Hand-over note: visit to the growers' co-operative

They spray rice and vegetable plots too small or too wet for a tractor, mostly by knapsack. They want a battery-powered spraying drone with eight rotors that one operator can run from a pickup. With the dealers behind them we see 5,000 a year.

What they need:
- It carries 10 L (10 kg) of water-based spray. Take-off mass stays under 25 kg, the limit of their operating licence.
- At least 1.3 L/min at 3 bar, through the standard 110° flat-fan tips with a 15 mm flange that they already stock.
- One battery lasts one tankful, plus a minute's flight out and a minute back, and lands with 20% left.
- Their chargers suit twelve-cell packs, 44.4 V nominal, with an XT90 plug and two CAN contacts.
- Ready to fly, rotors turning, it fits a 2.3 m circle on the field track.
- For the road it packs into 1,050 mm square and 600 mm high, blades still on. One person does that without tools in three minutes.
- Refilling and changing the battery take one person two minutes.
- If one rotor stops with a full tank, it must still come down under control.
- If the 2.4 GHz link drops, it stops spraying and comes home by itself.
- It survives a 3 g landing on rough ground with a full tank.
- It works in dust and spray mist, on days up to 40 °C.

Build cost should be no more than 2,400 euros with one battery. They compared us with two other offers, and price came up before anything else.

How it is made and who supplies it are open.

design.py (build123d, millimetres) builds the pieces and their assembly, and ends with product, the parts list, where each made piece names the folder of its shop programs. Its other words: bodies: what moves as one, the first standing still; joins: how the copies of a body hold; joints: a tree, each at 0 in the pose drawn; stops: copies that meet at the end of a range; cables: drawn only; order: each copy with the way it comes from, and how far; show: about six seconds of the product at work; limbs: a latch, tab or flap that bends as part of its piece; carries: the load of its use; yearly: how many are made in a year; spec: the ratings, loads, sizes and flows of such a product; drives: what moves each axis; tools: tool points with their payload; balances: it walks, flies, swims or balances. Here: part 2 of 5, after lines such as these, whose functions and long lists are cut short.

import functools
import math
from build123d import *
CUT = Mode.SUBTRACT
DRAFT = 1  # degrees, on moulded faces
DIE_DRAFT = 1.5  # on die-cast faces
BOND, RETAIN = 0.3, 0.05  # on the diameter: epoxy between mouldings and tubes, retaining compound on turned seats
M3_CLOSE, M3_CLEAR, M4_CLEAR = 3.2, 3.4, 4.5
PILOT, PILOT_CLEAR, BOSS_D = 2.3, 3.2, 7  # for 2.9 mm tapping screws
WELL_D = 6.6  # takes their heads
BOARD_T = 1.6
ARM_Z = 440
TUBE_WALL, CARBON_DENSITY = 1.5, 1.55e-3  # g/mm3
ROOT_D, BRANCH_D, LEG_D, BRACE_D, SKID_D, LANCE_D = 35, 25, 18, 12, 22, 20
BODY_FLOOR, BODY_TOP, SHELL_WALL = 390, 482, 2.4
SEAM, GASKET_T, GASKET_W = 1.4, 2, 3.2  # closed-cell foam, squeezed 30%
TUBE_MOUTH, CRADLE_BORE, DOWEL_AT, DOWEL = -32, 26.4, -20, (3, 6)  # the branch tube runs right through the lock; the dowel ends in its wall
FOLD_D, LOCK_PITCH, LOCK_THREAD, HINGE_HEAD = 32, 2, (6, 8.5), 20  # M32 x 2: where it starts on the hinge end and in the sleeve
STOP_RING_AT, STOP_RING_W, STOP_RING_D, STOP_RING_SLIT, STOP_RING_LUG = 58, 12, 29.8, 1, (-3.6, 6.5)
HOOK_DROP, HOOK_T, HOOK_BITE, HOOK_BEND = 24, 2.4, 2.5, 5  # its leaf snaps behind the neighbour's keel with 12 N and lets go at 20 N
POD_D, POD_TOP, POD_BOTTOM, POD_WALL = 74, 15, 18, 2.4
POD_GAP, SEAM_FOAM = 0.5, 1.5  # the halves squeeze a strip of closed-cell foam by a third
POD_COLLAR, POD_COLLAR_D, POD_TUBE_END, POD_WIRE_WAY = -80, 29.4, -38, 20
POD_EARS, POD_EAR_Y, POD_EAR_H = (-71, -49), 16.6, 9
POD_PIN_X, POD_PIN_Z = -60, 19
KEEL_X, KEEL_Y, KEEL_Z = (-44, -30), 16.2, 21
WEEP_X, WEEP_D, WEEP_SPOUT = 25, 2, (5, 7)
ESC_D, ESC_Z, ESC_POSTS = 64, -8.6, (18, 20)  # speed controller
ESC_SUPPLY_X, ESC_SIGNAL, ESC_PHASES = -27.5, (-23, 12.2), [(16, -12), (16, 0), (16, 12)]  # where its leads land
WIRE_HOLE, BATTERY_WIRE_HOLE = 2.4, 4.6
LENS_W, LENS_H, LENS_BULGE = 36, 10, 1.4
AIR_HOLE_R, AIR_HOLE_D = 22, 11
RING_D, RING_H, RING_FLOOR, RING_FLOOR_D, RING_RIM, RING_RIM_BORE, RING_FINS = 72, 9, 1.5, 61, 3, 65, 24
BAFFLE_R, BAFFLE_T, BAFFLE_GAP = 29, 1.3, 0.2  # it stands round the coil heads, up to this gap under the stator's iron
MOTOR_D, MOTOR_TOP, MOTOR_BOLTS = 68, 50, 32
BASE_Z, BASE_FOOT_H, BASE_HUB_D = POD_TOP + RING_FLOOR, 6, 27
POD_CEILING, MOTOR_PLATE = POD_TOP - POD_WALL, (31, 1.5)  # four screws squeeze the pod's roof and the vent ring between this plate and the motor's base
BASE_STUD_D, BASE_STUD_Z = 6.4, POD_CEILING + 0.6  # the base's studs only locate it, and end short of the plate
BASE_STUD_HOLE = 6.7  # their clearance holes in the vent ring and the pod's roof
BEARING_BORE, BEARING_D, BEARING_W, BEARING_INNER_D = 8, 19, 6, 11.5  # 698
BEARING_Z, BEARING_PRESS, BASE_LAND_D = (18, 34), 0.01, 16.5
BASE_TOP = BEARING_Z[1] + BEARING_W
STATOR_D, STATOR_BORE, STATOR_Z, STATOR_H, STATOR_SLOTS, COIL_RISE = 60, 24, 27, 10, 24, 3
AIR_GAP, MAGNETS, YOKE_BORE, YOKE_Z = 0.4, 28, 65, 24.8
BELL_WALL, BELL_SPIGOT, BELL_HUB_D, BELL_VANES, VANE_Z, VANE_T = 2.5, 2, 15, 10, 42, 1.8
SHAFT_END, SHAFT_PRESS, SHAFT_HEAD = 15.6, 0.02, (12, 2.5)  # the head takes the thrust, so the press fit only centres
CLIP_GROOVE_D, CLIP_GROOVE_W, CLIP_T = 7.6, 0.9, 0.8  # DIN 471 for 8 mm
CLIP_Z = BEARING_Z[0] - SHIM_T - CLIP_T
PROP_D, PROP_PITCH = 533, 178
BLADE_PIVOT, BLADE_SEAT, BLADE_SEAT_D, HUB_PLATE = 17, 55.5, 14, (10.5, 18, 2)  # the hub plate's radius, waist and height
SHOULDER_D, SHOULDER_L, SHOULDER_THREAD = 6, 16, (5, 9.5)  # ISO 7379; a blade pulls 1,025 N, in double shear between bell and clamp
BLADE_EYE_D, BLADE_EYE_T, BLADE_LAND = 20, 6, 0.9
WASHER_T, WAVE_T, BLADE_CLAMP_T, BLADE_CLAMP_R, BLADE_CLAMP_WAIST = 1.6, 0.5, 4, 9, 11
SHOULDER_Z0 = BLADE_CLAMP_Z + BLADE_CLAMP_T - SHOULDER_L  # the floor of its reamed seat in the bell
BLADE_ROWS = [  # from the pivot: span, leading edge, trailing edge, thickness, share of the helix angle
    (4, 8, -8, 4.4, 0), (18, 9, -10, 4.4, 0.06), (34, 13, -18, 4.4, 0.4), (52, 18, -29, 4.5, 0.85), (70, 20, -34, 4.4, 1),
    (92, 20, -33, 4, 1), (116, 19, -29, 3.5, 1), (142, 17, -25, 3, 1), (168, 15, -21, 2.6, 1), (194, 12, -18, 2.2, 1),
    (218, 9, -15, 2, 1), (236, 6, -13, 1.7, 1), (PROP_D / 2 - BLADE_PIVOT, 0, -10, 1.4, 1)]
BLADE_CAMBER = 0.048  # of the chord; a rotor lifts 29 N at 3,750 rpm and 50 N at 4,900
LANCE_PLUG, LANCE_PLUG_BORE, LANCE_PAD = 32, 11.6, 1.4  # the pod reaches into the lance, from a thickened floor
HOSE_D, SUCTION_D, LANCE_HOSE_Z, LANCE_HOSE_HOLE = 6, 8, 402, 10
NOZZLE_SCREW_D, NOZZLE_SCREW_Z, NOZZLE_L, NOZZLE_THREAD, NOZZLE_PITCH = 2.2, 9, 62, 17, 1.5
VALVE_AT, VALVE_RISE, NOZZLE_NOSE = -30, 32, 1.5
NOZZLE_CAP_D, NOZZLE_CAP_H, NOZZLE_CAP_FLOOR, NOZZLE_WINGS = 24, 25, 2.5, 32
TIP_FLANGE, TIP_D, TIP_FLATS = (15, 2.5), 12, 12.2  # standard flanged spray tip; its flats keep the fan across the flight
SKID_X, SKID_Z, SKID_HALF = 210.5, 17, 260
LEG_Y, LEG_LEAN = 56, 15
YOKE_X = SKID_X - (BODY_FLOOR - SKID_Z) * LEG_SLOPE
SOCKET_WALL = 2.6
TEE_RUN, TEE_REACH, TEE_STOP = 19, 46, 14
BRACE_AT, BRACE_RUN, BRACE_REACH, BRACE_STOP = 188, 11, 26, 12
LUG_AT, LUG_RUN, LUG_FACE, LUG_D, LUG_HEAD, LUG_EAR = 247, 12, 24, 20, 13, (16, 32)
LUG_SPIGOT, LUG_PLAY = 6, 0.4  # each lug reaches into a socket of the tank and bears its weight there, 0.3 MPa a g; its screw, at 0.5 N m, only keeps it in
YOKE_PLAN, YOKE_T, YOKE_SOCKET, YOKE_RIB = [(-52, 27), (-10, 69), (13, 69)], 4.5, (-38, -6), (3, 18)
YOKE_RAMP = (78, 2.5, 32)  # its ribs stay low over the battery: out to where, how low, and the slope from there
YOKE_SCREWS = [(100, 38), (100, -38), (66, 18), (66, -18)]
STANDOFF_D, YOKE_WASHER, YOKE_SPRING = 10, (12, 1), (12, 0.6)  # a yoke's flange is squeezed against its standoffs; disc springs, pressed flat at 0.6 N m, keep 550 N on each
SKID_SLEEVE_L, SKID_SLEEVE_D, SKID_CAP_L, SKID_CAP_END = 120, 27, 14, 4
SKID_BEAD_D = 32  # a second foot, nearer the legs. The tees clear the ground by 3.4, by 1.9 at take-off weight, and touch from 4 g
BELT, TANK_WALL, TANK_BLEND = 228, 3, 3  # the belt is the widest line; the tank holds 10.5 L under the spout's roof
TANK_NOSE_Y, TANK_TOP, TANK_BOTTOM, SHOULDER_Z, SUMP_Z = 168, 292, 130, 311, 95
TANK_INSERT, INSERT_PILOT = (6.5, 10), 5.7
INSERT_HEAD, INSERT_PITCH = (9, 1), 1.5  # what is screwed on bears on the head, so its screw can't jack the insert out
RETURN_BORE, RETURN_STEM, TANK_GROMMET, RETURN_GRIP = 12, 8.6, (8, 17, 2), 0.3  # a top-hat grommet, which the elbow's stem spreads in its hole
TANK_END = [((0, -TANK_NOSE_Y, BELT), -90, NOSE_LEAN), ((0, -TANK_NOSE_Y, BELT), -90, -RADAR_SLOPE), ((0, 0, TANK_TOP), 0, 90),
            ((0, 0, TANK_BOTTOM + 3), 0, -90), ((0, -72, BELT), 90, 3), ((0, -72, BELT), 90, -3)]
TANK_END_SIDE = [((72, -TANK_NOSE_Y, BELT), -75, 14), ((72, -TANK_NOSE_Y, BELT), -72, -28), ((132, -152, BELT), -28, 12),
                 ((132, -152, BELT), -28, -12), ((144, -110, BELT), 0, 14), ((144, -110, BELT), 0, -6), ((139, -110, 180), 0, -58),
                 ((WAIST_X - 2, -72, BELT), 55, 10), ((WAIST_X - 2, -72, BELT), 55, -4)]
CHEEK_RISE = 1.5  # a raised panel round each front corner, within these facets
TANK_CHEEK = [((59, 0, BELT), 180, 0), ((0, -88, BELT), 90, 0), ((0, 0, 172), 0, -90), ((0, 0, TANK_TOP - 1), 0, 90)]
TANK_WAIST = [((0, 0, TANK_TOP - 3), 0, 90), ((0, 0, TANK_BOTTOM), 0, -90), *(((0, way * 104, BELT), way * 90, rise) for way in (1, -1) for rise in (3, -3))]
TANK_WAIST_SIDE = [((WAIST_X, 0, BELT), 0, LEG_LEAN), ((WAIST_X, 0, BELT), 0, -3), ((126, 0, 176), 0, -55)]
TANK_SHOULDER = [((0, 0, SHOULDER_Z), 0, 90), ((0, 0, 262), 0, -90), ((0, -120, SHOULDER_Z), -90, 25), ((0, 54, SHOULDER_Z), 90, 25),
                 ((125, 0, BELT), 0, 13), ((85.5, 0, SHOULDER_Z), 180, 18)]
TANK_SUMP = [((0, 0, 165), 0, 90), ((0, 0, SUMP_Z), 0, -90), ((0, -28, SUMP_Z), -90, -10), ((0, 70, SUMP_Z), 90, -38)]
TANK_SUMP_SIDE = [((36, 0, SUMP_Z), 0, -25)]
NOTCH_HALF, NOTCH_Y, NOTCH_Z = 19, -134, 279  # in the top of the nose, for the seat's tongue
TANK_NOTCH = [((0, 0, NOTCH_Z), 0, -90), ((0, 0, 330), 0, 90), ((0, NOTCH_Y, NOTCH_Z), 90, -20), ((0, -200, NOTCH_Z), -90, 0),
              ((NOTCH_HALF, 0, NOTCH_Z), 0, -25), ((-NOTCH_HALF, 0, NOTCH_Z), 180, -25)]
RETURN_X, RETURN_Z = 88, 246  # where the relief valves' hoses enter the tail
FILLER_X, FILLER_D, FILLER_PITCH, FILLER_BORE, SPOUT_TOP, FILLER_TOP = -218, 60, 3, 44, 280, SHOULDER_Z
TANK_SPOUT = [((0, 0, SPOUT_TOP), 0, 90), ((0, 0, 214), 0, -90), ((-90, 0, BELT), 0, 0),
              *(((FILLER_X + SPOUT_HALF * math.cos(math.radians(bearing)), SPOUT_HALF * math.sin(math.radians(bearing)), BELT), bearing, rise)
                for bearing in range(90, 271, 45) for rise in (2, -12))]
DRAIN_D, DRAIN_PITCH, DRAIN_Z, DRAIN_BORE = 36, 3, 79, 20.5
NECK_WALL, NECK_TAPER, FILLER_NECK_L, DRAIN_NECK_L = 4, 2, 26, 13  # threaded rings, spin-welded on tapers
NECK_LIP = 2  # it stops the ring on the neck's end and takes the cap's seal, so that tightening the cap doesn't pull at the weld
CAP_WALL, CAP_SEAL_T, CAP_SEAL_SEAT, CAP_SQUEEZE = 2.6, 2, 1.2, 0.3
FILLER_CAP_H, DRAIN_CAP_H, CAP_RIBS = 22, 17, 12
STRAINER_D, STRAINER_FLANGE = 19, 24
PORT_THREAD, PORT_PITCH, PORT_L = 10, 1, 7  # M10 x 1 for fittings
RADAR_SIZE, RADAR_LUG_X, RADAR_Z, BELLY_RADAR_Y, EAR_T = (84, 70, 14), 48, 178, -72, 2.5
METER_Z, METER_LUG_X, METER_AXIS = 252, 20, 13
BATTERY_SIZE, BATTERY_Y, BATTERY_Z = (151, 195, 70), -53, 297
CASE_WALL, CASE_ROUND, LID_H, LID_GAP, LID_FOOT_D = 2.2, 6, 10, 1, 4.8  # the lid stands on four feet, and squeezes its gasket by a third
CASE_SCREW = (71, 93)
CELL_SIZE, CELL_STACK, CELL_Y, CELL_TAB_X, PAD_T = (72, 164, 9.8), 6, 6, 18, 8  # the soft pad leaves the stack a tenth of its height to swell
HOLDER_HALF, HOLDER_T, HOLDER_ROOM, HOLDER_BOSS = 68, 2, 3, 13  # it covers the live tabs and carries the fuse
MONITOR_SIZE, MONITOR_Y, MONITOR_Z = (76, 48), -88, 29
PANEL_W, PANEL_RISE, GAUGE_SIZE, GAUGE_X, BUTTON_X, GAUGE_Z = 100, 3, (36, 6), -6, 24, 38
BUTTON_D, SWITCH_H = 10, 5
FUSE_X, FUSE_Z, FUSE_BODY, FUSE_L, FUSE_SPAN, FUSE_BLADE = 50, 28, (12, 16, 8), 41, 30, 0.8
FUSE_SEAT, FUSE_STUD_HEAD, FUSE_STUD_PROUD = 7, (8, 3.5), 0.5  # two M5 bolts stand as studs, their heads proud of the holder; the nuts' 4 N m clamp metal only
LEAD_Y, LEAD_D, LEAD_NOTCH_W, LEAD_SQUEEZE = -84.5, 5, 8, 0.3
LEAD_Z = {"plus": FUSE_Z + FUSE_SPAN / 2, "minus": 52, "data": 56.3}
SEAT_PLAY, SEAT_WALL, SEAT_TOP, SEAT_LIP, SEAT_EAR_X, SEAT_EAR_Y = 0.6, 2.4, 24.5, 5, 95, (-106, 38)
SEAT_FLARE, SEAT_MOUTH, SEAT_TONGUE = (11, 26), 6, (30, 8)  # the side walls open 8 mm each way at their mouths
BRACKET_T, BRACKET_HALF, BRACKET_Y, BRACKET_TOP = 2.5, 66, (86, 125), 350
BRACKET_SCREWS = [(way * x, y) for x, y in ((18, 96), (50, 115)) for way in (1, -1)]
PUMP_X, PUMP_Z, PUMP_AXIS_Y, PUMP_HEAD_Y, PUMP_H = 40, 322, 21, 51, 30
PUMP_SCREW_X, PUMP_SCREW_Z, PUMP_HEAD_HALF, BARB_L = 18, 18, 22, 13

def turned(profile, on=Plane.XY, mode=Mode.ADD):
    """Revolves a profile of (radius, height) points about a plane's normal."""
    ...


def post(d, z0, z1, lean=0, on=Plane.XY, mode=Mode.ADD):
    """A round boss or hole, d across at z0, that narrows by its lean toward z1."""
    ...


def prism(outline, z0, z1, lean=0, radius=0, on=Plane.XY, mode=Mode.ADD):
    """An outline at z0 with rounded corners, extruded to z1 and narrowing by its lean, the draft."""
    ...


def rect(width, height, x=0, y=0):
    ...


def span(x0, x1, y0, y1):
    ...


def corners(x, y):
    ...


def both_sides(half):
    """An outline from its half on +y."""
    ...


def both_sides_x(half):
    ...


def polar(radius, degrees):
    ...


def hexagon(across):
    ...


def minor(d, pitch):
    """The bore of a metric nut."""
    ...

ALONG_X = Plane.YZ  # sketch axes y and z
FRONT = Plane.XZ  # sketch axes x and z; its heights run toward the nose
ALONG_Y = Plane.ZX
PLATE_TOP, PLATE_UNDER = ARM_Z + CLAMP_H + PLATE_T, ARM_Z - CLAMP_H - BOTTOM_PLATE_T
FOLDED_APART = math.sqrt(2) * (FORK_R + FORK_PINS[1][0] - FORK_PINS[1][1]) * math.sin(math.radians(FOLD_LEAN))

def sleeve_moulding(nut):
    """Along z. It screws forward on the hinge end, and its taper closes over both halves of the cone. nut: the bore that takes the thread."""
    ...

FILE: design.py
def make_lock_sleeve():
    return sleeve_moulding(FOLD_D)


STOP_SCREW_X = -STOP_RING_D / 2 - 3.8
HOOK_AT = FOLDED_APART - KEEL_Y - 0.2  # where the hook's catching face starts


def stop_ring_moulding():
    """Along z, with -x down: a slit collar that stops the loose sleeve, and the leaf that holds the folded branch to its neighbour."""
    (near, far), top, crest = STOP_RING_LUG, HOOK_T - HOOK_DROP, HOOK_BITE - KEEL_Z
    with BuildPart() as ring:
        post(STOP_RING_D, 0, STOP_RING_W, DRAFT)
        prism([(-12, near), (-HOOK_DROP, near), (-HOOK_DROP, HOOK_AT + 11), (0.9 - HOOK_DROP, HOOK_AT + 11.6), (crest, HOOK_AT + crest - top + 0.8), (crest, HOOK_AT + crest - top),
               (top, HOOK_AT), (top, far + 3), (top + 2, far), (-12, far)], 0, STOP_RING_W, DRAFT / 2)
        post(BRANCH_D, 0, STOP_RING_W, mode=CUT)
        prism(span(-HOOK_DROP - 1, 0, -STOP_RING_SLIT / 2, STOP_RING_SLIT / 2), 0, STOP_RING_W, -DRAFT / 2, mode=CUT)
    return ring.part


def make_stop_ring():
    with BuildPart() as ring:
        add(stop_ring_moulding())
        with Locations((STOP_SCREW_X, 0, STOP_RING_W / 2)):
            post(PILOT_CLEAR, STOP_RING_LUG[0], 0, on=ALONG_Y, mode=CUT)
            post(PILOT, 0, STOP_RING_LUG[1] + 0.5, on=ALONG_Y, mode=CUT)
    return ring.part


# Motor pod. Both halves are drawn dome up, about the motor's axis, with the tube toward -x


POD_SCREWS = [(x, way * POD_EAR_Y) for x in POD_EARS for way in (1, -1)]
ESC_SCREWS = [(ESC_POSTS[0], way * ESC_POSTS[1]) for way in (1, -1)]
ESC_RESTS = [(-x, y) for x, y in ESC_SCREWS]
MOTOR_SCREWS = [polar(MOTOR_BOLTS / 2, 45 + 90 * k) for k in range(4)]
POD_SEAT = [(0, POD_COLLAR - 1), (BRANCH_D / 2, POD_COLLAR - 1), (BRANCH_D / 2, POD_TUBE_END), (POD_WIRE_WAY / 2, POD_TUBE_END + 0.2), (POD_WIRE_WAY / 2, -28), (0, -28)]


def lens_window(grow=0, start=POD_D / 2 - 10, end=POD_D / 2 + 3, mode=CUT, lean=0):
    with BuildSketch(ALONG_X.offset(start)) as window:
        SlotOverall(LENS_W + 2 * grow, LENS_H + 2 * grow)
    extrude(window.sketch, amount=end - start, taper=lean, mode=mode)


def pod_half(depth, keels=()):
    outer, inner, lean = POD_D / 2, POD_D / 2 - POD_WALL, depth * math.tan(math.radians(DRAFT))
    with BuildPart() as half:
        turned([(0, POD_COLLAR), (BRANCH_D / 2, POD_COLLAR), (POD_COLLAR_D / 2, POD_COLLAR + 0.4), (POD_COLLAR_D / 2, -28), (0, -28)], ALONG_X)
        split(bisect_by=Plane.XY.offset(POD_GAP))
        turned([(0, POD_GAP), (outer, POD_GAP), (outer - lean, depth - 1), (outer - lean - 1, depth), (0, depth)])
        prism(span(POD_EARS[0], -28, -POD_EAR_Y - 2, POD_EAR_Y + 2), POD_GAP, 3, DRAFT)
        with Locations(*POD_SCREWS):
            post(BOSS_D + 0.6, POD_GAP, POD_EAR_H, DRAFT)
        for way in keels:
            prism(span(*KEEL_X, way * KEEL_Y, way * (KEEL_Y + POD_WALL)), POD_GAP, KEEL_Z, DRAFT / 2, 0.6)
        turned([(0, 0), (inner, 0), (inner - lean, depth - POD_WALL - 0.8), (inner - lean - 0.8, depth - POD_WALL), (0, depth - POD_WALL)], mode=CUT)
        turned(POD_SEAT, ALONG_X, CUT)
        lens_window()
    return half.part


def air_holes(z0, z1, mode=CUT):
    """For the cooling air and the phase leads, and the motor's four studs."""
    with PolarLocations(AIR_HOLE_R, 4):
        post(AIR_HOLE_D, z0, z1, mode=mode)
    with Locations(*MOTOR_SCREWS):
        post(BASE_STUD_HOLE, z0, z1, mode=mode)


def make_pod_top():
    ceiling, board = POD_CEILING, ESC_Z + BOARD_T
    with BuildPart() as top:
        add(pod_half(POD_TOP))
        air_holes(ceiling, POD_TOP)
        with Locations((POD_PIN_X, 0)):
            post(BOSS_D + 0.6, BRANCH_D / 2 + 0.5, POD_PIN_Z, DRAFT)
            post(PILOT + 0.1, BRANCH_D / 2 - 1, POD_PIN_Z, DRAFT / 2, mode=CUT)
        with Locations(*POD_SCREWS):
            post(PILOT + 0.1, 0, POD_EAR_H, DRAFT / 2, mode=CUT)
        with Locations(*ESC_SCREWS):
            post(BOSS_D - 0.8, ceiling, board, DRAFT / 2)
            post(PILOT + 0.1, board, board + 10.5, DRAFT / 2, mode=CUT)
        with Locations(*ESC_RESTS):
            post(4, ceiling, board, DRAFT)
    return top.part


def make_pod_bottom():
    floor = POD_BOTTOM - POD_WALL
    with BuildPart() as bottom:
        add(pod_half(POD_BOTTOM, (1, -1)))
        with Locations((WEEP_X, 0)):
            post(WEEP_D, floor, POD_BOTTOM, mode=CUT)
        with Locations(*POD_SCREWS):
            post(PILOT_CLEAR + 0.2, 0, POD_EAR_H, DRAFT / 2, mode=CUT)
        with Locations(*ESC_SCREWS):
            post(WELL_D + 3.6, floor, -ESC_Z, DRAFT)
            post(WELL_D, POD_BOTTOM, 2.2 - ESC_Z, DRAFT, mode=CUT)
            post(PILOT_CLEAR, -ESC_Z, floor, mode=CUT)
        with Locations(*ESC_RESTS):
            post(4, floor, -ESC_Z, DRAFT)
    return bottom.part


def make_lance_pod_bottom():
    floor, end = POD_BOTTOM - POD_WALL, POD_BOTTOM + LANCE_PLUG
    with BuildPart() as bottom:
        add(make_pod_bottom())
        turned([(0, floor - LANCE_PAD), (LANCE_D * 0.8, floor - LANCE_PAD), (LANCE_D + 2, floor), (0, floor)])
        post(LANCE_D - 2 * TUBE_WALL - BOND, POD_BOTTOM, end, DRAFT / 2)
        post(LANCE_PLUG_BORE + 0.5, end, POD_BOTTOM, DRAFT / 2, mode=CUT)
        prism(rect(LANCE_D / 2, HOSE_D + 2, -LANCE_D / 4), end, ARM_Z - LANCE_HOSE_Z - LANCE_HOSE_HOLE / 2, DRAFT, mode=CUT)  # the hose's way in
        with Locations((WEEP_X, 0)):  # over a nozzle the drain has a spout, which drips clear of the lance
            post(WEEP_SPOUT[0] + 0.4, POD_BOTTOM, POD_BOTTOM + WEEP_SPOUT[1], DRAFT)
            post(WEEP_D + 0.2, POD_BOTTOM + WEEP_SPOUT[1], floor, DRAFT / 2, mode=CUT)
    return bottom.part


def make_pod_gasket():
    """One of two strips, from the lens to the collar's end."""
    with BuildPart() as gasket:
        with BuildSketch():
            Circle(POD_D / 2)
            Polygon(*span(POD_COLLAR + 0.4, 0, 0, POD_COLLAR_D / 2), align=None)
            Circle(POD_D / 2 - POD_WALL, mode=CUT)
            Polygon(*span(POD_COLLAR, 0, -POD_D, BRANCH_D / 2), align=None, mode=CUT)
            Polygon(*span(0, POD_D, -POD_D, LENS_W / 2 - 0.2), align=None, mode=CUT)
        extrude(amount=SEAM_FOAM)
    return gasket.part


def make_motor_plate():
    side, thick = MOTOR_PLATE
    with BuildPart() as plate:
        prism(rect(side, side), 0, thick, 0, 3)
        with Locations(*MOTOR_SCREWS):
            post(M3_CLOSE, 0, thick, mode=CUT)
    return plate.part


def make_lens():
    outer, inner = POD_D / 2 + LENS_BULGE, POD_D / 2 - POD_WALL - 0.2
    with BuildPart() as flange:
        lens_window(1.3, mode=Mode.ADD, start=POD_D / 2 - 14, lean=DRAFT / 2)
        post(2 * inner, -LENS_H, LENS_H, mode=Mode.INTERSECT)
    with BuildPart() as lens:
        lens_window(mode=Mode.ADD, lean=0.7 * DRAFT)
        post(2 * outer, -LENS_H, LENS_H, mode=Mode.INTERSECT)
        add(flange.part)
        post(2 * (inner - 1.2), -LENS_H, LENS_H, mode=CUT)
        with BuildPart(mode=CUT):
            lens_window(-1.5, mode=Mode.ADD, lean=DRAFT)
            post(2 * (outer - 2), -LENS_H, LENS_H, mode=Mode.INTERSECT)
    return lens.part


def make_speed_controller():
    with BuildPart() as board:
        with BuildSketch():
            Circle(ESC_D / 2)
            with Locations(*ESC_SCREWS):
                Circle(PILOT_CLEAR / 2, mode=CUT)
            with Locations(*ESC_PHASES):
                Circle(WIRE_HOLE / 2, mode=CUT)
        extrude(amount=BOARD_T)
    return board.part


def make_vent_ring():
    """The motor stands on its floor. The baffle sends the cooling air up through the coils; it comes down past the magnets and leaves between the fins.

    The bell's fan draws 0.45 L/s in a hover, which carries 0.5 W/K, and the bell sheds as much: 50 W of losses keep the winding 50 K over the day.
    """
    rim, floor, bore, baffle = RING_H - RING_RIM, RING_FLOOR_D / 2, RING_RIM_BORE / 2, STATOR_Z - BAFFLE_GAP - POD_TOP
    with BuildPart() as ring:
        turned([(BEARING_D / 2, 0), (floor, 0), (floor, RING_FLOOR), (BEARING_D / 2, RING_FLOOR)])
        turned([(bore, rim), (RING_D / 2, rim), (RING_D / 2 - 0.1, RING_H - 1), (RING_D / 2 - 1, RING_H), (bore + 0.1, RING_H)])
        turned([(BAFFLE_R, RING_FLOOR), (BAFFLE_R + BAFFLE_T, RING_FLOOR), (BAFFLE_R + BAFFLE_T - 0.15, baffle), (BAFFLE_R + 0.15, baffle)])
        with PolarLocations(0, RING_FINS):
            prism([(floor - 1, 0), (RING_D / 2 - 0.7, 0), (RING_D / 2 - 0.4, rim), (floor - 1, rim)], -0.8, 0.8, on=FRONT)
        air_holes(0, RING_FLOOR)
    return ring.part


# Motor, at its heights over the arm's axis


def make_motor_base():
    seat, bore, land, lead = (STATOR_BORE - RETAIN) / 2, (BEARING_D - BEARING_PRESS) / 2, BASE_LAND_D / 2, 0.4
    lower, upper = BEARING_Z[0] + BEARING_W, BEARING_Z[1]
    with BuildPart() as base:
        add(base_feet(BASE_Z))
        turned([(0, STATOR_Z), (seat, STATOR_Z), (seat, BASE_TOP - lead), (seat - lead, BASE_TOP), (0, BASE_TOP)])
        turned([(0, BASE_Z), (bore + lead, BASE_Z), (bore, BASE_Z + lead), (bore, lower), (land, lower), (land, upper), (bore, upper),
                (bore, BASE_TOP - lead), (bore + lead, BASE_TOP), (0, BASE_TOP)], mode=CUT)
        with Locations(*MOTOR_SCREWS):
            post(3, BASE_STUD_Z, BASE_Z + BASE_FOOT_H, mode=CUT)  # M3
    return base.part


def base_feet(underside):
    """The base's hub and four feet with their studs, as cast."""
    with BuildPart() as feet:
        post(BASE_HUB_D + 0.6, BASE_Z - 1, STATOR_Z, DIE_DRAFT)
        with PolarLocations(0, 4, 45):
            prism(span(BEARING_D / 2, MOTOR_BOLTS / 2 + 4, -4, 4), BASE_Z - 1, BASE_Z + BASE_FOOT_H, 2 * DIE_DRAFT, 3.4)
        split(bisect_by=Plane.XY.offset(underside))
        with Locations(*MOTOR_SCREWS):
            post(BASE_STUD_D, underside, BASE_STUD_Z, DIE_DRAFT)
    return feet.part


BELL_SKIRT = [((YOKE_BORE - RETAIN) / 2, BASE_TOP - BELL_SPIGOT), ((YOKE_BORE - RETAIN) / 2, BASE_TOP), (MOTOR_D / 2, BASE_TOP), (MOTOR_D / 2 - 0.2, MOTOR_TOP - 5)]
BELL_ROOM_R = STATOR_D / 2 + 0.6


def dog_bone(radius, waist):
    with BuildSketch() as flat:
        Rectangle(2 * BLADE_PIVOT, waist)
        with GridLocations(2 * BLADE_PIVOT, 0, 2, 1):
            Circle(radius)
        fillet([v for v in flat.vertices() if abs(v.X) < BLADE_PIVOT], 5)
    return flat.sketch


def bell_body(skirt, nose_z):
    """The bell with its fan vanes, the hub plate and the two blade seats. The lathe works on the skirt, and on the nose that bears on the inner ring only."""
    ceiling, hub, nose = MOTOR_TOP - BELL_WALL, BELL_HUB_D / 2, BEARING_INNER_D / 2 - 0.25
    with BuildPart() as bell:
        turned([(0, nose_z), (nose - 0.1 * (BASE_TOP - nose_z), nose_z), (nose + 0.1, BASE_TOP + 1), (hub, VANE_Z - 0.5), (hub + 0.4, ceiling - 1),
                (hub + 1.4, ceiling), (BELL_ROOM_R - 3, ceiling), (BELL_ROOM_R - 0.5, MOTOR_TOP - 6), (BELL_ROOM_R, skirt[0][1]), *skirt,
                (MOTOR_D / 2 - 1.4, MOTOR_TOP - 4.8), (MOTOR_D / 2 - 1.6, MOTOR_TOP - 2.4), (MOTOR_D / 2 - 4.5, MOTOR_TOP), (0, MOTOR_TOP)])
        extrude(Pos(0, 0, MOTOR_TOP) * dog_bone(*HUB_PLATE[:2]), amount=HUB_PLATE[2], taper=2 * DIE_DRAFT)
        post(SHAFT_HEAD[0] + 1.4, MOTOR_TOP + HUB_PLATE[2], MOTOR_TOP, 2 * DIE_DRAFT, mode=CUT)
        with PolarLocations(0, BELL_VANES):
            prism(span(hub - 0.5, BELL_ROOM_R + 0.8, -VANE_T / 2 - 0.3, VANE_T / 2 + 0.3), ceiling + 0.2, VANE_Z, 2 * DIE_DRAFT)
        with GridLocations(2 * BLADE_PIVOT, 0, 2, 1):
            post(11, ceiling + 0.2, VANE_Z, 2 * DIE_DRAFT)
            post(BLADE_SEAT_D, MOTOR_TOP, BLADE_SEAT, 2 * DIE_DRAFT)
    return bell.part


def make_motor_bell():
    with BuildPart() as bell:
        add(bell_body(BELL_SKIRT, BASE_TOP))
        post(BEARING_BORE, BASE_TOP, MOTOR_TOP, mode=CUT)
        with GridLocations(2 * BLADE_PIVOT, 0, 2, 1):
            post(SHOULDER_THREAD[0], VANE_Z, SHOULDER_Z0, mode=CUT)  # M5
            post(SHOULDER_D, SHOULDER_Z0, BLADE_SEAT, mode=CUT)
    return bell.part


def make_motor_shaft():
    journal, seat, groove, (head, high) = BEARING_BORE / 2, (BEARING_BORE + SHAFT_PRESS) / 2, CLIP_GROOVE_D / 2, SHAFT_HEAD
    clip = CLIP_Z + CLIP_GROOVE_W
    with BuildPart() as shaft:
        turned([(0, SHAFT_END), (journal - 0.4, SHAFT_END), (journal, SHAFT_END + 0.4), (journal, CLIP_Z), (groove, CLIP_Z), (groove, clip),
                (journal, clip), (journal, BASE_TOP + 0.5), (seat, BASE_TOP + 1), (seat, MOTOR_TOP), (head / 2, MOTOR_TOP), (head / 2, MOTOR_TOP + high - 0.5),
                (head / 2 - 0.5, MOTOR_TOP + high), (0, MOTOR_TOP + high)])
    return shaft.part


# Propeller


def blade_rise(span_at, share):
    """How steeply the blade stands there: the helix of the propeller's pitch, eased off toward the eye."""
    return share * PROP_PITCH / (2 * math.pi * (span_at + BLADE_PIVOT))


AEROFOIL = {0: 0, 0.02: 0.34, 0.08: 0.66, 0.2: 0.93, 0.35: 1, 0.55: 0.84, 0.78: 0.48, 1: 0}  # along the chord: share of the full thickness


def mean_line(span_at, lead, trail, thick, share, hand):
    """The arched middle of a section, from its leading to its trailing edge; it is straight at the eye."""
    rise, arch = blade_rise(span_at, share), 4 * share * BLADE_CAMBER * (lead - trail)
    return [Vector(span_at, hand * (y := lead + (trail - lead) * s), y * rise + arch * s * (1 - s)) for s in AEROFOIL]

def blade_section(span_at, lead, trail, thick, share, hand):
    """An aerofoil with a narrow land at both edges."""
    middle = mean_line(span_at, lead, trail, thick, share, hand)
    upper, lower = ([at + Vector(0, 0, way * (BLADE_LAND + (thick - BLADE_LAND) * full) / 2) for at, full in zip(middle, AEROFOIL.values())] for way in (1, -1))
    knots = [math.sqrt(s) for s in AEROFOIL]
    return Face(Wire([Edge.make_spline(upper, parameters=knots), Edge.make_line(upper[-1], lower[-1]),
                      Edge.make_spline(lower, parameters=knots), Edge.make_line(lower[0], upper[0])]))


def blade(hand):
    """Along +x from its pivot. hand: 1 turns anticlockwise from above, -1 clockwise."""
    with BuildPart() as piece:
        loft([blade_section(*row, hand) for row in BLADE_ROWS])
        post(BLADE_EYE_D, -BLADE_EYE_T / 2, BLADE_EYE_T / 2)
        post(SHOULDER_D + 0.2, -BLADE_EYE_T / 2, BLADE_EYE_T / 2, mode=CUT)
    return piece.part


def make_anticlockwise_blade():
    return blade(1)


def make_clockwise_blade():
    with BuildPart() as piece:
        add(mirror(blade(1), Plane.XZ, mode=Mode.PRIVATE))
    return piece.part


def clamp_blank(eye):
    with BuildPart() as clamp:
        extrude(dog_bone(BLADE_CLAMP_R, BLADE_CLAMP_WAIST), amount=BLADE_CLAMP_T)
        with GridLocations(2 * BLADE_PIVOT, 0, 2, 1):
            post(eye, 0, BLADE_CLAMP_T, mode=CUT)
    return clamp.part


def make_blade_clamp():
    """Reamed in the bell's jig, so that it ties the two screws' heads together without play."""
    return clamp_blank(SHOULDER_D)


# Landing gear


def tee(run_d, run, branch_d, reach, stop):
    """Slides on a tube along x and takes the end of another, which comes from +y."""
    with BuildPart() as fitting:
        post(run_d + 2 * SOCKET_WALL, -run, run, on=ALONG_X)
        post(branch_d + 2 * SOCKET_WALL, 0, reach, on=ALONG_Y)
        prism([(1 - run, 0), (run - 1, 0), (run - 1, run_d / 2 + SOCKET_WALL), (branch_d / 2 + 1, reach - 4),
               (-branch_d / 2 - 1, reach - 4), (1 - run, run_d / 2 + SOCKET_WALL)], -1.2, 1.2)  # gussets
        post(run_d + BOND, -run, run, on=ALONG_X, mode=CUT)
        post(branch_d + BOND, stop, reach, on=ALONG_Y, mode=CUT)
        post(branch_d - 2 * TUBE_WALL, 0, stop, on=ALONG_Y, mode=CUT)
    return fitting.part


SKID_TEE = (SKID_D, TEE_RUN, LEG_D, TEE_REACH, TEE_STOP)
BRACE_TEE = (LEG_D, BRACE_RUN, BRACE_D, BRACE_REACH, BRACE_STOP)


def make_skid_tee():
    return tee(*SKID_TEE)


def make_brace_tee():
    return tee(*BRACE_TEE)


LUG_END = LUG_FACE + LUG_SPIGOT


def lug_moulding():
    """A collar along x with a spigot for the tank on +y, a pad for the screw's washer on -y, and an ear on +z, which beside the spout is turned away."""
    with BuildPart() as lug:
        turned([(0, 0), (LUG_D / 2, 0), (LUG_D / 2, LUG_END - 0.8), (LUG_D / 2 - 0.8, LUG_END), (0, LUG_END)], ALONG_Y)
        post(LUG_D - 4.4, LUG_END, 0, DRAFT, ALONG_Y, CUT)
        post(INSERT_HEAD[0], -LUG_HEAD, LUG_END, on=ALONG_Y)
        post(LEG_D + 2 * SOCKET_WALL, -LUG_RUN, LUG_RUN, on=ALONG_X)
        prism(rect(LUG_EAR[0], 4.4), 0, LUG_EAR[1], DRAFT, 1)
        post(LEG_D + BOND, -LUG_RUN, LUG_RUN, on=ALONG_X, mode=CUT)
    return lug.part


def make_tank_lug():
    with BuildPart() as lug:
        add(lug_moulding())
        post(M4_CLEAR, -LUG_HEAD, LUG_END, on=ALONG_Y, mode=CUT)
    return lug.part


YOKE_FLOOR = Plane(Rot(0, LEG_LEAN, 0))  # the body's floor, in the yoke's frame


def yoke_moulding():
    """Along z as the legs lean: a flange under the body, two sockets and ribs between them."""
    (mouth, stop), (rib, deep) = YOKE_SOCKET, YOKE_RIB
    with BuildPart() as yoke:
        prism(both_sides(YOKE_PLAN), 16, -12, DRAFT, 6)
        split(bisect_by=YOKE_FLOOR.offset(-YOKE_T))
        with Locations((0, LEG_Y), (0, -LEG_Y)):
            post(LEG_D + 2 * SOCKET_WALL + 0.8, 5, mouth, DRAFT / 2)
        with BuildPart():
            prism(rect(rib + 0.6, 2 * LEG_Y), 5, -deep - 4, DRAFT / 2)
            prism(span(YOKE_PLAN[0][0] + 2, 0, -rib / 2 - 0.3, rib / 2 + 0.3), 16, -deep, DRAFT / 2)
            for way in (1, -1):
                prism([(x, way * y) for x, y in [(-48, 23.4), (-8, LEG_Y - 2), (-8, LEG_Y + 2.6), (-48, 28)]], 16, -deep, DRAFT / 2)
            split(bisect_by=YOKE_FLOOR.offset(-YOKE_T - deep + 2))
            knee = (YOKE_RAMP[0] - YOKE_X, -YOKE_T - YOKE_RAMP[1])
            foot = (knee[0] + deep / math.tan(math.radians(YOKE_RAMP[2])), knee[1] - deep)
            prism([(-2 * LEG_Y, knee[1]), knee, foot, (-2 * LEG_Y, foot[1])], -2 * LEG_Y, 2 * LEG_Y, on=Plane(YOKE_FLOOR.location * Location(FRONT)), mode=CUT)
        split(bisect_by=YOKE_FLOOR, keep=Keep.BOTTOM)
        with Locations((0, LEG_Y), (0, -LEG_Y)):
            post(LEG_D + BOND, mouth, stop, mode=CUT)
            post(LEG_D - 2 * TUBE_WALL, stop, 5, DRAFT, mode=CUT)
    return yoke.part


def make_leg_yoke():
    with BuildPart() as yoke:
        add(yoke_moulding())
        for x, y in YOKE_SCREWS:
            post(M4_CLEAR, 0, -YOKE_T, on=Plane(YOKE_FLOOR.location * Pos(x - YOKE_X, y)), mode=CUT)
    return yoke.part


def make_skid_sleeve():
    """Rubber, along z from its mouth: a bead, the sleeve and the cap that the aircraft stands on."""
    bore, outer, bead, length = SKID_D / 2 - 0.3, SKID_SLEEVE_D / 2, SKID_BEAD_D / 2, SKID_SLEEVE_L
    with BuildPart() as sleeve:
        turned([(bore, 0), (bead - 1, 0), (bead, 1), (bead, 7), (outer, 9), (outer, length - SKID_CAP_L - 2), (SKID_Z, length - SKID_CAP_L + 0.5), (SKID_Z, length - 2),
                (SKID_Z - 2, length), (0, length), (0, length - SKID_CAP_END), (bore, length - SKID_CAP_END)])
    return sleeve.part


# Tank


def facet_plane(point, bearing, rise):
    across, up = polar(1, rise)
    return Plane(point, z_dir=(*polar(across, bearing), up))


def flipped(facets, x=1, y=1):
    return [((px * x, py * y, pz), y * (bearing if x > 0 else 180 - bearing), rise) for (px, py, pz), bearing, rise in facets]


def raised(facets, height):
    return [(tuple(facet_plane(*facet).offset(height).origin), *facet[1:]) for facet in facets]


def pebble(facets, radius, inset):
    """A body between facets with every edge rounded, or what lies the inset further in."""
    core = Solid.make_box(800, 800, 800, Plane((-400, -400, -200)))
    for facet in facets:
        core = core.split(facet_plane(*facet).offset(-radius), Keep.BOTTOM)
    return core.offset_3d([], radius - inset, kind=Kind.ARC)


def on_facet(facet, x, z, x_way=1):
    """The place on a facet that has this x and z, with its own z out of the tank."""
    plane = facet_plane(*facet)
    (px, py, pz), (a, b, c) = plane.origin, plane.z_dir
    return Location(Plane((x, py - (a * (x - px) + c * (z - pz)) / b, z), x_dir=Vector(b, -a, 0) * x_way * math.copysign(1, b), z_dir=plane.z_dir))


FLIP = Rot(180, 0, 0)
LYING = Location(Plane((0, 0, 0), x_dir=(0, 0, 1), z_dir=(1, 0, 0)))  # a piece's z along x, its x up
SIDES = [Rot(0, 0, turn) * Pos(SKID_X, 0, SKID_Z) * Rot(0, -LEG_LEAN, 0) for turn in (0, 180)]
LEGS = [side * Pos(0, way * LEG_Y, 0) for side in SIDES for way in (1, -1)]
TANK_TAIL = flipped(TANK_END, 1, -1)
RADARS = [on_facet(TANK_END[1], 0, RADAR_Z), on_facet(TANK_TAIL[1], 0, RADAR_Z), Pos(0, BELLY_RADAR_Y, TANK_BOTTOM) * FLIP]
METER = on_facet(TANK_TAIL[0], 0, METER_Z, -1)
RETURNS = [on_facet(flipped(TANK_END_SIDE, way, -1)[0], way * RETURN_X, RETURN_Z, -1) for way in (1, -1)]
SEAT_SCREWS = [(way * SEAT_EAR_X, y) for way in (1, -1) for y in SEAT_EAR_Y]
EAR_INSERTS = [at * Pos(way * x, 0, 0) for at, x in zip((*RADARS, METER), (*[RADAR_LUG_X] * 3, METER_LUG_X)) for way in (1, -1)]
LUG_SOCKETS = [leg * Pos(-LUG_END, 0, LUG_AT) * LYING for leg in LEGS]  # on their floors
TANK_INSERTS = [*EAR_INSERTS, *(Pos(*at, TANK_TOP) for at in BRACKET_SCREWS), *(Pos(*at, SHOULDER_Z) for at in SEAT_SCREWS), *LUG_SOCKETS]


def pocket(d, top, floor, inset, lean=0):
    """What a pin of the mould takes out of the tank, with the inset all round it."""
    with BuildPart() as pin:
        post(d + 2 * inset, floor - inset, top, -lean)
        if inset:
            fillet(pin.edges().group_by(Axis.Z)[0], inset)
    return pin.part


def insert_pocket(inset):
    """A pilot with room for the chips, under a seat for the head. Inside the tank the wall runs out round that seat in a slope."""
    seat, sunk = INSERT_HEAD[0] / 2 + 0.2 + inset, INSERT_HEAD[1]
    with BuildPart() as pin:
        add(pocket(INSERT_PILOT, 1, -TANK_INSERT[1] - 1.5, inset))
        turned([(0, 1), (seat, 1), (seat, -sunk - 0.6 * inset), (0, -sunk - 3 * inset)])
    return pin.part


@functools.cache
def tank_body(inset=0, melt=0):
    """The outside, or what lies the inset further in. melt: the stock on its necks before they are welded."""
    end = TANK_END + TANK_END_SIDE + flipped(TANK_END_SIDE, -1)
    cheek = raised(TANK_END[:2] + TANK_END_SIDE[:7], CHEEK_RISE) + TANK_CHEEK
    lumps = [(end, 12), (cheek, 12), (flipped(cheek, -1), 12), (flipped(end, 1, -1), 12), (TANK_WAIST + TANK_WAIST_SIDE + flipped(TANK_WAIST_SIDE, -1), 10),
             (TANK_SHOULDER, 6), (flipped(TANK_SHOULDER, -1), 6)]
    with BuildPart() as body:
        for facets, radius in lumps:
            add(pebble(facets, radius, inset))
        for facets, radius in ((TANK_SUMP + TANK_SUMP_SIDE + flipped(TANK_SUMP_SIDE, -1), 12), (TANK_SPOUT, 10)):
            add(pebble(facets, radius, inset))
            fillet(body.edges(Select.NEW), TANK_BLEND + inset)
        for x, d, root, mouth in ((FILLER_X, FILLER_D, SPOUT_TOP - 10, FILLER_TOP), (0, DRAIN_D, SUMP_Z + 10, DRAIN_Z)):
            with Locations((x, 0)):
                post(neck_seat(d, abs(mouth - root)) + melt - 2 * inset, root, mouth - math.copysign(NECK_LIP + inset, mouth - root), NECK_TAPER)
            fillet(body.edges(Select.NEW), TANK_BLEND / 2 + inset)
        add(pebble(TANK_NOTCH, 5, -inset), mode=CUT)
        with Locations(*LUG_SOCKETS):
            add(pocket(LUG_D + LUG_PLAY, LUG_SPIGOT + 1, 0, inset, DRAFT), mode=CUT)
        with Locations(*TANK_INSERTS):
            add(insert_pocket(inset), mode=CUT)
    return body.part


def make_tank():
    """Rotomoulded shut, and opened at its necks and return ports."""
    with BuildPart() as tank:
        add(tank_body())
        add(tank_body(TANK_WALL), mode=CUT)
        post(DRAIN_BORE, DRAIN_Z, DRAIN_Z + NECK_LIP + TANK_WALL, mode=CUT)
        with Locations((FILLER_X, 0)):
            post(FILLER_BORE, FILLER_TOP - NECK_LIP - TANK_WALL, FILLER_TOP, mode=CUT)
        with Locations(*RETURNS):
            post(RETURN_BORE, 0, -TANK_WALL, mode=CUT)
    return tank.part


def neck_seat(thread, depth):
    """The diameter of a neck's taper, so far under its ring's mouth."""
    length = {FILLER_D: FILLER_NECK_L, DRAIN_D: DRAIN_NECK_L}[thread]
    return thread - 2 * NECK_WALL + 2 * (depth - length) * math.tan(math.radians(NECK_TAPER))


def neck_ring(thread, length, bore):
    """With its mouth on z = 0. It meets the neck's stock 7 mm before home, and is spun and pressed down from there until its lip stops it."""
    foot, head = (neck_seat(thread, depth) / 2 for depth in (length, NECK_LIP))
    with BuildPart() as ring:
        turned([(foot, -length), (thread / 2, -length), (thread / 2, -1), (thread / 2 - 1, 0), (bore / 2, 0), (bore / 2, -NECK_LIP), (head, -NECK_LIP)])
    return ring.part


def make_filler_neck():
    return neck_ring(FILLER_D, FILLER_NECK_L, FILLER_BORE)


def make_drain_neck():
    return neck_ring(DRAIN_D, DRAIN_NECK_L, DRAIN_BORE)


def screw_cap(thread, pitch, height, bore, port):
    """Mouth down, with its seal's seat on z = 0, grip ribs, and a boss for a fitting. Bore and port take the threads."""
    outer, mouth = thread / 2 + CAP_WALL, CAP_WALL - height
    with BuildPart() as cap:
        turned([(0, mouth), (outer + 2.2, mouth), (outer + 2.2, mouth + 2), (outer + 0.3, mouth + 2.5), (outer, CAP_WALL - 1), (outer - 1, CAP_WALL), (0, CAP_WALL)])
        with PolarLocations(outer + 0.4, CAP_RIBS):
            prism(rect(3.2, 3.4), mouth + 1, CAP_WALL - 2, DRAFT, 1)
        post(bore, mouth, -CAP_SEAL_SEAT, mode=CUT)
        post(minor(thread, pitch), -CAP_SEAL_SEAT, 0, mode=CUT)
        post(PORT_THREAD + 7, CAP_WALL, PORT_L, DRAFT)
        post(port, 0, PORT_L, mode=CUT)
    return cap.part


def make_filler_cap():
    return screw_cap(FILLER_D, FILLER_PITCH, FILLER_CAP_H, FILLER_D, PORT_THREAD)


def make_drain_cap():
    return screw_cap(DRAIN_D, DRAIN_PITCH, DRAIN_CAP_H, DRAIN_D, PORT_THREAD)


def flat_seal(d, bore):
    """A little larger than its seat, so that it stays in."""
    with BuildPart() as seal:
        post(d + 0.2, 0, CAP_SEAL_T)
        post(bore, 0, CAP_SEAL_T, mode=CUT)
    return seal.part


def make_filler_seal():
    return flat_seal(minor(FILLER_D, FILLER_PITCH), FILLER_D - 14)


def make_drain_seal():
    return flat_seal(minor(DRAIN_D, DRAIN_PITCH), STRAINER_FLANGE - 0.2)


def nozzle_cap_moulding():
    """Mouth up, along z from its underside; the bore centres the tip's flange."""
    with BuildPart() as cap:
        post(NOZZLE_CAP_D, NOZZLE_CAP_H, 0, 2 * DRAFT)
        prism(rect(3, NOZZLE_WINGS), NOZZLE_CAP_H, 8, 2 * DRAFT, 1)
        post(NOZZLE_THREAD - NOZZLE_PITCH, NOZZLE_CAP_FLOOR, NOZZLE_CAP_H, mode=CUT)
        post(TIP_D + 0.2, 0, NOZZLE_CAP_FLOOR, mode=CUT)
    return cap.part


NOZZLE_THREAD_END = NOZZLE_CAP_FLOOR + TIP_FLANGE[1] + NOZZLE_NOSE - 0.5


def make_nozzle_cap():
    with BuildPart() as cap:
        add(nozzle_cap_moulding())
        post(NOZZLE_THREAD, NOZZLE_THREAD_END, NOZZLE_CAP_H, mode=CUT)
    return cap.part


def make_pump_bracket():
    foot, web = BRACKET_Y
    high = BRACKET_TOP - TANK_TOP
    with BuildPart() as bracket:
        with BuildSketch(ALONG_X) as section:
            Polygon((foot, 0), (web + BRACKET_T, 0), (web + BRACKET_T, high), (web, high), (web, BRACKET_T), (foot, BRACKET_T), align=None)
            fillet(section.vertices().sort_by_distance((web + BRACKET_T, 0, 0))[0], 2 * BRACKET_T)
            fillet(section.vertices().sort_by_distance((web, BRACKET_T, 0))[0], BRACKET_T)
        extrude(amount=BRACKET_HALF, both=True)
        fillet([e for e in bracket.edges() if abs(e.length - BRACKET_T) < 0.01 and (e.center().Y < foot + 1 or e.center().Z > high - 1)], 5)
        with Locations(*BRACKET_SCREWS):
            post(M4_CLEAR, 0, BRACKET_T, mode=CUT)
        with Locations(*((x, 0, PUMP_Z + PUMP_SCREW_Z - TANK_TOP) for x in PUMP_SCREWS)):
            post(M3_CLEAR, web, web + BRACKET_T, on=ALONG_Y, mode=CUT)
    return bracket.part


PUMP_SCREWS = [side * PUMP_X + way * PUMP_SCREW_X for side in (1, -1) for way in (1, -1)]


# Battery, about the middle of its underside


CASE_H = BATTERY_SIZE[2] - LID_H - LID_GAP
CASE_FRONT = BATTERY_SIZE[1] / 2
CELL_FACE = CELL_Y - CELL_SIZE[1] / 2
TAB_X = (CELL_SIZE[0] / 2 - CELL_TAB_X, CELL_SIZE[0] / 2 + CELL_TAB_X)  # inner and outer
TAB_Z = [CASE_WALL + (k + 0.5) * CELL_SIZE[2] for k in range(CELL_STACK)]
NOTCH_FLOOR = LEAD_Z["plus"] - LEAD_D / 2 - 2


def case_outline(inset=0):
    return rect(BATTERY_SIZE[0] - 2 * inset, BATTERY_SIZE[1] - 2 * inset)


def case_corners(reach, z0, z1, lean):
    """Cuts the four corners away, as far as the reach inside their screws."""
    for x, y in corners(*CASE_SCREW):
        prism(span(x - math.copysign(reach, x), x + math.copysign(12, x), y - math.copysign(reach, y), y + math.copysign(12, y)), z0, z1, lean, reach, mode=CUT)


def gauge_openings(reach=CASE_FRONT + PANEL_RISE + 1, mode=CUT):
    prism(rect(*GAUGE_SIZE, GAUGE_X, GAUGE_Z), reach, CASE_FRONT - 1, 0, GAUGE_SIZE[1] / 2 - 0.5, FRONT, mode)
    with Locations((BUTTON_X, 0, GAUGE_Z)):
        post(GAUGE_SIZE[1], reach, CASE_FRONT - 1, 0, FRONT, mode)


def lead_notch(reach=BATTERY_SIZE[0] / 2 + 1, mode=CUT):
    prism(span(LEAD_Y - LEAD_NOTCH_W / 2, LEAD_Y + LEAD_NOTCH_W / 2, NOTCH_FLOOR, CASE_H + 4), BATTERY_SIZE[0] / 2 - 4, reach, 0, 3, ALONG_X, mode)


def make_battery_case():
    half = MONITOR_SIZE[0] / 2
    with BuildPart() as room:
        prism(case_outline(CASE_WALL), CASE_H, CASE_WALL, DRAFT / 2, CASE_ROUND - CASE_WALL)
        prism(span(CASE_WALL - PANEL_W / 2, PANEL_W / 2 - CASE_WALL, CASE_WALL - CASE_FRONT - PANEL_RISE, -CASE_FRONT + 10), CASE_H, 18 + CASE_WALL, DRAFT / 2, 1)
        case_corners(3, 0, CASE_H, DRAFT / 2)  # bosses
        for way in (1, -1):  # guides for the monitor board
            prism(span(way * (half - 2), way * (half + 2.4), MONITOR_Y - BOARD_T - 2.4, MONITOR_Y + 1.6), 0, MONITOR_Z + 14, DRAFT / 2, mode=CUT)
        prism(span(-half - 0.2, half + 0.2, MONITOR_Y - BOARD_T - 0.15, MONITOR_Y + 0.15), MONITOR_Z - MONITOR_SIZE[1] / 2, CASE_H)
    with BuildPart() as case:
        prism(case_outline(), CASE_H, 0, DRAFT / 2, CASE_ROUND)
        fillet(case.faces().sort_by(Axis.Z)[0].edges(), 2)
        prism(span(-PANEL_W / 2, PANEL_W / 2, -CASE_FRONT - PANEL_RISE, -CASE_FRONT + 10), CASE_H, 18, DRAFT / 2, 2.5)  # the gauge's panel
        for way in (1, -1):
            for x in (57, 64):  # bumper ribs
                prism(rect(2.6, 6, way * x, -CASE_FRONT + 0.5), CASE_H, 14, DRAFT / 2, 0.8)
        add(room.part, mode=CUT)
        with Locations(*corners(*CASE_SCREW)):
            post(PILOT + 0.1, CASE_H, CASE_H - 11, DRAFT / 2, mode=CUT)
        gauge_openings()
        lead_notch()
    return case.part


def make_battery_lid():
    with BuildPart() as room:
        prism(case_outline(CASE_WALL), 0, LID_H - CASE_WALL, DRAFT, CASE_ROUND - CASE_WALL)
        case_corners(WELL_D / 2 + 1.4, LID_H, 0, DRAFT)  # clear of the cells
    with BuildPart() as lid:
        prism(case_outline(), 0, LID_H, DRAFT, CASE_ROUND)
        fillet(lid.faces().sort_by(Axis.Z)[-1].edges(), 2)
        prism(span(-PANEL_W / 2, PANEL_W / 2, -CASE_FRONT - PANEL_RISE, -CASE_FRONT + 2), 0, 3, DRAFT, 2)  # roof of the panel
        add(room.part, mode=CUT)
        for way in (1, -1):  # fingers that keep the monitor board down
            prism(span(way * 26, way * 28.2, MONITOR_Y - 4.5, MONITOR_Y + 1.5), LID_H - 1, MONITOR_Z + MONITOR_SIZE[1] / 2 + 0.3 - CASE_H - LID_GAP, DRAFT / 2)
        case_corners(WELL_D / 2, LID_H, 2.5, DRAFT)  # steps for the screws' heads
        with Locations(*corners(*CASE_SCREW)):
            post(LID_FOOT_D, 0, -LID_GAP, DRAFT)
            post(PILOT_CLEAR, -LID_GAP, 2.5, mode=CUT)
    return lid.part


def make_lid_gasket():
    with BuildPart() as opening:
        prism(case_outline(GASKET_W), 0, SEAM_FOAM, 0, 1)
        prism(span(GASKET_W - PANEL_W / 2, PANEL_W / 2 - GASKET_W, GASKET_W - CASE_FRONT - PANEL_RISE, 0), 0, SEAM_FOAM, 0, 1)
        case_corners(LID_FOOT_D / 2 + 2, 0, SEAM_FOAM, 0)
    with BuildPart() as gasket:
        prism(case_outline(), 0, SEAM_FOAM, 0, CASE_ROUND)
        prism(span(-PANEL_W / 2, PANEL_W / 2, -CASE_FRONT - PANEL_RISE, 0), 0, SEAM_FOAM, 0, 2)
        add(opening.part, mode=CUT)
        with Locations(*corners(*CASE_SCREW)):
            post(LID_FOOT_D, 0, SEAM_FOAM, mode=CUT)
    return gasket.part


FUSE_BOLTS = [(FUSE_X, FUSE_Z + way * FUSE_SPAN / 2) for way in (1, -1)]
BALANCE_WINDOW = (0, MONITOR_Z)


def make_tab_holder():
    """Upright before the cells, with its z toward the nose. Its ribs part the columns of tabs; only the pack's two ends and the balance lead come through it."""
    low, top = CASE_WALL, CASE_H - 1
    with BuildPart() as holder:
        prism(span(-HOLDER_HALF, HOLDER_HALF, low, top), 0, HOLDER_T, DRAFT, 2)
        for x in (CELL_SIZE[0] / 2, HOLDER_HALF - 1):
            for way in (1, -1):
                prism(span(way * x - 0.7, way * x + 0.7, low + 2, top - 2), 0, -HOLDER_ROOM, DRAFT)
        for way in (1, -1):
            prism(rect(22, 3, way * TAB_X[0], TAB_Z[0]), 0, HOLDER_T, 0, 1, mode=CUT)
        prism(rect(10, 6, *BALANCE_WINDOW), 0, HOLDER_T, 0, 2, mode=CUT)
        with Locations(*FUSE_BOLTS):  # the studs' heads are pressed into these pockets, which keep them from turning and from the tabs
            post(HOLDER_BOSS, HOLDER_T, FUSE_SEAT - FUSE_STUD_PROUD, DRAFT)
            prism(hexagon(FUSE_STUD_HEAD[0] - 0.08), FUSE_SEAT - FUSE_STUD_HEAD[1], FUSE_SEAT, mode=CUT)
    return holder.part


def make_lead_grommet():
    """Drawn free, with its z out of the case. It slides down the notch, its flange inside."""
    half, low, lip = LEAD_NOTCH_W / 2 + LEAD_SQUEEZE, NOTCH_FLOOR - LEAD_SQUEEZE, 0.7
    with BuildPart() as grommet:
        prism(span(-half, half, low, CASE_H + 4), 0, CASE_WALL + 0.6, 0, 3)
        prism(span(-half - lip, half + lip, low - lip, CASE_H + 4), 0, -1.5, 0, 3)
        split(bisect_by=Plane.XZ.offset(-CASE_H))
        for name, z in LEAD_Z.items():
            with Locations((0, z)):
                post(2 if name == "data" else LEAD_D, -2, CASE_WALL + 1, mode=CUT)
    return grommet.part


PANEL_FACE = -CASE_FRONT - PANEL_RISE + (CASE_H - GAUGE_Z) * math.tan(math.radians(DRAFT / 2))


def make_gauge_button():
    """A rubber boot, bonded by its rim over the hole in the panel; its plunger reaches the switch."""
    rim, reach = BUTTON_D / 2, MONITOR_Y - BOARD_T - SWITCH_H - PANEL_FACE - 0.3
    with BuildPart() as button:
        turned([(0, -reach), (1.7, -reach), (2, 0.8), (rim - 1.7, 0.6), (rim - 1.5, 0), (rim, 0), (rim - 0.3, 1), (2.4, 1.5), (2, 2), (0, 2)])
    return button.part


def make_gauge_window():
    with BuildPart() as window:
        prism(rect(GAUGE_SIZE[0] - BOND, GAUGE_SIZE[1] - BOND), 0, 2, 0, GAUGE_SIZE[1] / 2 - 0.5)
    return window.part


def seat_outline(out):
    half, end = BATTERY_SIZE[0] / 2 + out, CASE_FRONT + out
    return both_sides_x([(half, end), (half, SEAT_FLARE[1] - CASE_FRONT), (half + SEAT_FLARE[0], -end)])


SEAT_OUT = SEAT_PLAY + SEAT_WALL + 0.2
SEAT_FRONT = [(-CASE_FRONT - 40, SEAT_LIP), (SEAT_MOUTH - CASE_FRONT - 0.4, SEAT_LIP), (SEAT_MOUTH - CASE_FRONT, SEAT_TOP), (-CASE_FRONT - 40, SEAT_TOP)]  # what is cut away
TONGUE_Z = NOTCH_Z - BATTERY_Z


def make_battery_seat():
    """A tray on the tank's back. The battery slides in between its flared walls and drops behind the low lip in front."""
    front, (wide, reach) = 0.5 - CASE_FRONT - SEAT_OUT, SEAT_TONGUE
    with BuildPart() as seat:
        prism(seat_outline(SEAT_OUT), SEAT_TOP, -SEAT_WALL, DRAFT, 3 + SEAT_WALL)
        for x, y in SEAT_SCREWS:
            prism(span(math.copysign(BATTERY_SIZE[0] / 2, x), x + math.copysign(6, x), y - BATTERY_Y - 8, y - BATTERY_Y + 8), SEAT_TOP, SEAT_TOP - EAR_T, 0, 3)
        prism(seat_outline(SEAT_PLAY), SEAT_TOP, 0, DRAFT, 3, mode=CUT)
        prism(SEAT_FRONT, -SEAT_EAR_X, SEAT_EAR_X, on=ALONG_X, mode=CUT)
        prism(span(-wide / 2, wide / 2, front, front + SEAT_WALL + 0.3), -SEAT_WALL, TONGUE_Z, DRAFT / 2)
        prism(span(-wide / 2, wide / 2, front - reach, front + 2), TONGUE_Z + SEAT_WALL, TONGUE_Z, DRAFT, 1)
        with GridLocations(68, 88, 2, 2):  # windows for air
            prism(rect(50, 66), 0, -SEAT_WALL, 0, 8, mode=CUT)
        with Locations(*((x, y - BATTERY_Y) for x, y in SEAT_SCREWS)):
            post(9.6, SEAT_TOP - EAR_T, SHOULDER_Z - BATTERY_Z, DRAFT)
            post(M4_CLEAR + 0.2, SHOULDER_Z - BATTERY_Z, SEAT_TOP, DRAFT / 2, mode=CUT)
    return seat.part


def make_battery_pad():
    with BuildPart() as pad:
        prism(rect(2 * CELL_SIZE[0] - 4, CELL_SIZE[1] - 4), 0, PAD_T, 0, 4)
    return pad.part


# Standard parts


def shank(d, length):
    turned([(0, -length), (0.38 * d, -length), (d / 2, 0.12 * d - length), (d / 2, 0), (0, 0)])


def cap_screw(d, length):
    head, key = {3: (5.5, 2.5), 4: (7, 3)}[d]
    with BuildPart() as screw:
        shank(d, length)
        turned([(0, 0), (head / 2, 0), (head / 2, 0.9 * d), (0.45 * head, d), (0, d)])
        prism(hexagon(key), 0.45 * d, d, mode=CUT)
    return screw.part


def button_screw(d, length):
    head, key = {3: (5.7, 2), 4: (7.6, 2.5), 5: (9.5, 3)}[d]
    with BuildPart() as screw:
        shank(d, length)
        turned([(0, 0), (head / 2, 0), (head / 2, 0.08 * d), (0.42 * head, 0.32 * d), (0.24 * head, 0.55 * d), (0, 0.55 * d)])
        prism(hexagon(key), 0.2 * d, d, mode=CUT)
    return screw.part


def with_disc_spring(screw, spring):
    """Its captive spring is drawn flat, and bears on z = 0."""
    d, thick = spring
    with BuildPart() as sems:
        add(Pos(0, 0, thick) * screw)
        post(d, 0, thick)
    return sems.part


def make_fuse_stud():
    across, high = FUSE_STUD_HEAD
    with BuildPart() as bolt:
        shank(5, 8)
        prism(hexagon(across), 0, high)
    return bolt.part


def make_insert():
    (d, length), (head, high) = TANK_INSERT, INSERT_HEAD
    with BuildPart() as insert:
        turned([(2, -length), (INSERT_PILOT / 2 - 0.1, -length), (d / 2, 1 - length), (d / 2, -high), (head / 2, -high), (head / 2, 0), (2, 0)])
    return insert.part


def tapping_screw(length, d=2.9):
    head, high = {2.2: (4.2, 1.8), 2.9: (5.5, 2.4)}[d]
    with BuildPart() as screw:
        turned([(0, -length), (0.1 * d, -length), (d / 2, 0.8 * d - length), (d / 2, 0), (head / 2, 0), (head / 2, 0.58 * high), (head / 3, high), (0, high)])
        with PolarLocations(0, 2, 0, 180):
            prism(rect(d, d / 4), high / 2, high, mode=CUT)
    return screw.part

def lock_nut(d):
    across, high, collar = {3: (5.5, 2.4, 4), 4: (7, 3.2, 5)}[d]
    with BuildPart() as nut:
        prism(hexagon(across), 0, high)
        post(across - 0.3, high, collar, 14)
        post(d, 0, collar, mode=CUT)
    return nut.part


def ring(bore, outside, high):
    with BuildPart() as piece:
        turned(span(bore / 2, outside / 2, 0, high))
    return piece.part


def plain_nut(d):
    across, high = {5: (8, 4.7), 6: (10, 5.2)}[d]
    flat, corner, bevel = across / 2, 0.58 * across, 0.062 * across
    with BuildPart() as nut:
        prism(hexagon(across), 0, high)
        turned([(d / 2, 0), (flat, 0), (corner, bevel), (corner, high - bevel), (flat, high), (d / 2, high)], mode=Mode.INTERSECT)
    return nut.part


STANDOFF_L = PLATE_UNDER - BODY_FLOOR


def make_standoff():
    outer, lead = STANDOFF_D / 2, 0.4
    with BuildPart() as standoff:
        turned([(2, 0), (outer - lead, 0), (outer, lead), (outer, STANDOFF_L - lead), (outer - lead, STANDOFF_L), (2, STANDOFF_L)])
    return standoff.part


def make_dowel():
    (d, length), lead = DOWEL, 0.3
    with BuildPart() as dowel:
        turned([(0, 0), (d / 2 - lead, 0), (d / 2, lead), (d / 2, length - lead), (d / 2 - lead, length), (0, length)])
    return dowel.part
